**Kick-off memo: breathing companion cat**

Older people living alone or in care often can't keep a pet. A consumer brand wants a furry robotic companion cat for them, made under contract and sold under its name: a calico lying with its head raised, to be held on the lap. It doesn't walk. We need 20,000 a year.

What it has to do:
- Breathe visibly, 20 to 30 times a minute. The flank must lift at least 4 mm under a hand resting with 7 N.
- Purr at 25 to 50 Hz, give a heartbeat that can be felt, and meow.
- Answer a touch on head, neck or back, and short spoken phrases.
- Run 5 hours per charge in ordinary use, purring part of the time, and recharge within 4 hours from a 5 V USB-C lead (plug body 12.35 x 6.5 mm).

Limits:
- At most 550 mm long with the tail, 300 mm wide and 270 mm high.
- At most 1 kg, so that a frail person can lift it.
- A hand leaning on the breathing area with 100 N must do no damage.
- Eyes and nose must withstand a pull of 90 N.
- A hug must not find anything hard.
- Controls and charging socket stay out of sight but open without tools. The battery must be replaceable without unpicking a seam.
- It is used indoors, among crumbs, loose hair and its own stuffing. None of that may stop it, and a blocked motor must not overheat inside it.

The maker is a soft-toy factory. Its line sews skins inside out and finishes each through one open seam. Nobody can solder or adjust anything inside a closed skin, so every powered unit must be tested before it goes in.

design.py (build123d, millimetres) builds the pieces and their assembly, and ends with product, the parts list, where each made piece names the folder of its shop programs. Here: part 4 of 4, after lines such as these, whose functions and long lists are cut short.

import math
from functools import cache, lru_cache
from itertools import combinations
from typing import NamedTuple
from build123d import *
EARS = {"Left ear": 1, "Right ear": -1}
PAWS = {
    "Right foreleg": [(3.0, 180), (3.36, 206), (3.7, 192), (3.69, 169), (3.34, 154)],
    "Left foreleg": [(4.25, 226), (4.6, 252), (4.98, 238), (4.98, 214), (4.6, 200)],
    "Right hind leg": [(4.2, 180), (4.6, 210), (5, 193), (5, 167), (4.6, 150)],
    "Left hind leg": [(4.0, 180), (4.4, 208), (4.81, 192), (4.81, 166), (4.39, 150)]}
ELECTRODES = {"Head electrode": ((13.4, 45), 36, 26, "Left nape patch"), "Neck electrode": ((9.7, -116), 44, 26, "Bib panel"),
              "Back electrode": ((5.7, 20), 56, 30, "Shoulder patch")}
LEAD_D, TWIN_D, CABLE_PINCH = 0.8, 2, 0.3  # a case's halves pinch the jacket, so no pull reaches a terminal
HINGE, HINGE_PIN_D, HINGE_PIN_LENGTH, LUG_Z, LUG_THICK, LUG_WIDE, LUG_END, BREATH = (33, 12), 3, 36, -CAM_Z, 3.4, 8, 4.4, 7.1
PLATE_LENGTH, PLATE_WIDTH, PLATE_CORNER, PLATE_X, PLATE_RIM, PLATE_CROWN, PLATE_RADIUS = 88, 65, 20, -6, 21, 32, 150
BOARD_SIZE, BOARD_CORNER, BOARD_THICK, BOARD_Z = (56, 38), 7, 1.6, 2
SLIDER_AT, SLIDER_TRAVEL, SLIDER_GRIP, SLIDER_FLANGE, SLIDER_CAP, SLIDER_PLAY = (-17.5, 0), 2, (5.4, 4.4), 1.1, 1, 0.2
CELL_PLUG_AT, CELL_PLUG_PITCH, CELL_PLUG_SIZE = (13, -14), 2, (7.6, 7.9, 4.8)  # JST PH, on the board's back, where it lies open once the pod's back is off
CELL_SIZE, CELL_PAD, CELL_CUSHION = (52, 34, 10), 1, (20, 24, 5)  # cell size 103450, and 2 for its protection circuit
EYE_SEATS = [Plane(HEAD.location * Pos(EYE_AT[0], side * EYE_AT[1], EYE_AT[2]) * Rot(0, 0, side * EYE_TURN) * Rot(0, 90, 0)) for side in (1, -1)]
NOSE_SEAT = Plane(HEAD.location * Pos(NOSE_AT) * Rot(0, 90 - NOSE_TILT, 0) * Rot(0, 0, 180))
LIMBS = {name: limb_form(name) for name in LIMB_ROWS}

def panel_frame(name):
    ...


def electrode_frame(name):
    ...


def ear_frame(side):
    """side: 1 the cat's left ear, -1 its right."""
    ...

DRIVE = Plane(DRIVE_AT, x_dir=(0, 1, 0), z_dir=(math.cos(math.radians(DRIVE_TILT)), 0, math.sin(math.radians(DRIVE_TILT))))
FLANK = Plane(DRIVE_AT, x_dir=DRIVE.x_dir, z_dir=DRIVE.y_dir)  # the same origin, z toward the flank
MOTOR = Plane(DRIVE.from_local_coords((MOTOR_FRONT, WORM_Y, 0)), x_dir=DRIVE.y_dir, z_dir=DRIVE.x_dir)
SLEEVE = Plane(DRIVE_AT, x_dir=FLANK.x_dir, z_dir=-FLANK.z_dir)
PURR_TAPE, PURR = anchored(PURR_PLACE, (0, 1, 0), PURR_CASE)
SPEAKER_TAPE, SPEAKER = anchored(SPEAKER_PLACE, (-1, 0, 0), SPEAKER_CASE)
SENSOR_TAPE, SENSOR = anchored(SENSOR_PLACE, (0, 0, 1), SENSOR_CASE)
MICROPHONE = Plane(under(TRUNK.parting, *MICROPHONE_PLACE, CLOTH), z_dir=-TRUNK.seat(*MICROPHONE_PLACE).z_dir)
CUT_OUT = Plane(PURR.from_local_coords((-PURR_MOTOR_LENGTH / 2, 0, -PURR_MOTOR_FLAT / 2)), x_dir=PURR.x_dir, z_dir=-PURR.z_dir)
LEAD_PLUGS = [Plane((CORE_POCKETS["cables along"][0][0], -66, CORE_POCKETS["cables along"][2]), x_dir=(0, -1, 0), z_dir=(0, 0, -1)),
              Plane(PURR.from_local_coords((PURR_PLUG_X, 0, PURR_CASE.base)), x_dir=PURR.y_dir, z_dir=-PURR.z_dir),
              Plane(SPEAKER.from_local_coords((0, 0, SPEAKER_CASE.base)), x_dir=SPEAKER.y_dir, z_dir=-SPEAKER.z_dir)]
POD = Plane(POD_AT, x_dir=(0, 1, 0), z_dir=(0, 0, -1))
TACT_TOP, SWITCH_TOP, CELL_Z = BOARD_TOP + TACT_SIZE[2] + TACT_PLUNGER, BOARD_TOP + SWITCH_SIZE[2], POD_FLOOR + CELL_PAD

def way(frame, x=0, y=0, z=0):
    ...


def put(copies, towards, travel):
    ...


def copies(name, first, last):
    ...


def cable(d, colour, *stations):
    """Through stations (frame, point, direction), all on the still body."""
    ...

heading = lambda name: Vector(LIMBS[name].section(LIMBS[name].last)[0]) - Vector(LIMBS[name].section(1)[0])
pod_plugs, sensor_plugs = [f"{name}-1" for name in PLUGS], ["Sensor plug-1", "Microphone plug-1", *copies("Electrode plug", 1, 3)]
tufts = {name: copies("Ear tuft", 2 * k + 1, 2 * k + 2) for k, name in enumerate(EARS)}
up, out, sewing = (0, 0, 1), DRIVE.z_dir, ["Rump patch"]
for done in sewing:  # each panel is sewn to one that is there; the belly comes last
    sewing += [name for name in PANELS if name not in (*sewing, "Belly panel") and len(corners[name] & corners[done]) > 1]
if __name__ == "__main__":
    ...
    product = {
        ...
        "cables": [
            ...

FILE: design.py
            # The cell's leads run from its far end past the cushion and turn back into the plug, so the pod's halves can be laid side by side.
            *(cable(LEAD_D, colour, (POD, (-CELL_SIZE[0] / 2, 2 + k, CELL_Z + CELL_SIZE[2] - 2), (-1, 0.5, 0.3)), (POD, (-28, 5 + k, -4), (0, 1, 0.8)),
                    (POD, (-23, 10 + k, -2.4), (1, 0.6, 0)), (POD, (-12, 14 + k, -2.5), (1, 0, 0)), (POD, (14, 14 + k, -2.5), (1, 0, 0)),
                    (POD, (25 + k, -2, -2), (0, -1, 0)),
                    (POD, (CELL_PLUG_AT[0] + CELL_PLUG_SIZE[0] + 0.65, CELL_PLUG_AT[1] - k * CELL_PLUG_PITCH, BOARD_Z - CELL_PLUG_SIZE[2] / 2), (-1, -0.3, 0)))
              for colour, k in (("red", -1), ("black", 0), ("white", 1)))],
        # The maker sews the skin inside out, threads the strain reliefs on before the plugs are crimped, and slips the pod in through the zip.
        # Each unit is tested alone and set in the core, which is squeezed in through the open belly seam; the fibre is blown into the head last.
        "order": [
            {"group": "motor", "steps": [{"put": ["Breathing motor-1", "Breathing motor shaft-1"]}, put("Motor sleeve-1", -MOTOR.z_dir, 20),
                                         put("Worm-1", MOTOR.z_dir, 15), put("Thermal cut-out-2", -MOTOR.z_dir, 5)]},
            {"group": "gear train", "steps": [{"put": ["Camshaft-1"]},
                                              *(put(f"{name}-1", -out, 35) for name in ("Output gear", "Clutch ring", "Clutch spring", "Cam")),
                                              put("Compound gear-1", -DRIVE.x_dir, 20)]},
            {"group": "breathing unit", "steps": [
                {"put": ["Drive base-1"]}, put("Breathing plate-1", out, 60), put(["Pin-1", "Hinge pin-1"], out, 45), put("Return spring-1", out, 30),
                put("@gear train", out, 50), put("@motor", out, 45),
                put("Drive lid-1", out, 45), put(copies("Case screw", 1, 4), out, 35), put("Plate cushion-1", FLANK.z_dir, 20),
                put("Pocket cap-1", FLANK.z_dir, 45), put("Drive sleeve-1", SLEEVE.z_dir, 70), put("Body core-1", (0, 0, -1), 90),
                put("Lead plug-1", LEAD_PLUGS[0].z_dir, 10)]},
            {"group": "purr motor", "steps": [{"put": ["Purr motor-1", "Purr motor shaft-1"]}, put("Purr weight-1", PURR.x_dir, 10),
                                              put("Motor pad-1", PURR.z_dir, 5), put("Thermal cut-out-1", CUT_OUT.z_dir, 5)]},
            {"group": "purr unit", "steps": [{"put": ["Purr base-1"]}, put("@purr motor", PURR.z_dir, 25), put("Purr lid-1", PURR.z_dir, 20),
                                             put(copies("Case screw", 5, 6), PURR.z_dir, 25), put("Anchor tape-1", PURR.z_dir, 15),
                                             put("Lead plug-2", -PURR.z_dir, 10)]},
            {"group": "speaker", "steps": [{"put": ["Speaker front-1"]}, put("Speaker-1", -SPEAKER.z_dir, 12), put("Speaker back-1", -SPEAKER.z_dir, 15),
                                           put("Anchor tape-2", SPEAKER.z_dir, 10), put("Lead plug-3", -SPEAKER.z_dir, 10)]},
            {"group": "sensor board", "steps": [{"put": ["Sensor board-1"]}, put(sensor_plugs, SENSOR.z_dir, 10)]},
            {"group": "sensor unit", "steps": [{"put": ["Sensor base-1"]}, put("@sensor board", SENSOR.z_dir, 10), put("Sensor lid-1", SENSOR.z_dir, 15),
                                               put(copies("Board screw", 3, 4), SENSOR.z_dir, 15), put("Anchor tape-3", SENSOR.z_dir, 10)]},
            {"group": "microphone", "steps": [{"put": ["Microphone boot-1"]}, put("Microphone-1", MICROPHONE.z_dir, 8)]},
            {"group": "board", "steps": [{"put": ["Board-1"]}, put(["Power switch-1", "Power switch knob-1"], POD.z_dir, 10),
                                         *(put([f"Key switch-{k}", f"Key switch plunger-{k}"], POD.z_dir, 10) for k in (1, 2)),
                                         put(["USB socket-1", *pod_plugs], POD.z_dir, 10), put("Cell plug-1", up, 10), put("Slider-1", POD.z_dir, 10)]},
            {"group": "pod back", "steps": [{"put": ["Pod back-1"]},
                                            *(put(copy, POD.z_dir, 25) for copy in ("Cell pad-1", "Cell-1", "Cell pad-2", "Cell cushion-1"))]},
            {"group": "pod", "steps": [{"put": ["Pod face-1"]}, put(["Key-1", "Key-2", "Light pipe-1"], up, 20), put("@board", up, 20),
                                       put(copies("Board screw", 1, 2), up, 15), put(copies("Strain relief", 1, 2), up, 10),
                                       put("@pod back", up, 20), put(copies("Case screw", 7, 10), up, 30)]},
            *({"group": name, "steps": [{"put": [f"{name}-1"]}, *(put(copy, -ear_frame(side).z_dir, 30) for copy in (f"{name} lining-1", *tufts[name]))]}
              for name, side in EARS.items()),
            *({"group": f"eye {k}", "steps": [{"put": [f"Iris-{k}"]}, put(f"Pupil-{k}", seat.z_dir, 20)]} for k, seat in zip((1, 2), EYE_SEATS)),
            *({"group": name, "steps": [{"put": [f"{name} underside-1"]}, put(f"{name} top-1", up, 30),
                                        *(put(copy, LIMBS[name].seat(*place).z_dir, 10)
                                          for copy, place in zip([f"Paw pad-{k + 1}", *copies("Toe pad", 4 * k + 1, 4 * k + 4)], PAWS.get(name, []))),
                                        put(f"{name} filling-1", -heading(name).normalized(), 170)]}
              for k, name in enumerate(LIMBS)),
            {"group": "belly", "steps": [{"put": ["Belly panel-1"]},
                                         *(put(copy, up, 40) for copy in ("Zip-1", "Care label-1", "@pod", "Pouch-1"))]},
            {"put": ["Rump patch-1"]},
            *(put(f"{name}-1", panel_frame(name).z_dir, 40) for name in sewing[1:]),
            *(put(f"@{name}", ear_frame(side).x_dir, 30) for name, side in EARS.items()),
            *(put(copy, seat.z_dir, 20) for copy, seat in zip(("@eye 1", "@eye 2", "Nose-1"), (*EYE_SEATS, NOSE_SEAT))),
            *(put(f"Lock washer-{k}", -seat.z_dir, 15) for k, seat in zip((1, 2, 3), (*EYE_SEATS, NOSE_SEAT))),
            *(put(f"{name}-1", -electrode_frame(name).z_dir, 15) for name in ELECTRODES), put("@microphone", MICROPHONE.z_dir, 15),
            put("@sensor unit", SENSOR.y_dir, 15),
            *(put(f"@{name}", heading(name).normalized(), 40) for name in LIMBS),
            put("Body filling-1", (0, 0, -1), 230), put("@breathing unit", (0, 0, -1), 140),
            *(put(group, (0, 0, -1), 90) for group in ("@purr unit", "@speaker", "@belly"))],
        "show": [{"move": {"power": SLIDER_TRAVEL}, "seconds": 0.3}, {"move": {"breathing": 360}, "seconds": 2.4, "steady": True},
                 {"move": {"breathing": 720, "purr": 21600}, "seconds": 2.4, "steady": True},
                 {"move": {"breathing": 1080, "purr": 43200}, "seconds": 2.4, "steady": True}],
        "carries": [{"on": ["Breathing plate-1"], "newtons": 100, "way": way(FLANK, z=-1)}],
        "spec": {"grams": 700, "size": [None, 280, 240], "volts": 3.7, "watts": 1.2, "run_hours": 5,
                 "loads": [{"on": copy, "newtons": 90, "way": way(seat, z=1)}
                           for copy, seat in zip(("Pupil-1", "Pupil-2", "Iris-1", "Iris-2", "Nose-1"), (*EYE_SEATS, *EYE_SEATS, NOSE_SEAT))],
                 "work": [{"drive": "breathing", "by": "motor", "out": "flank", "travel": BREATH, "newtons": 7 * (HINGE[0] - PLATE_X), "rated": 48}]}}
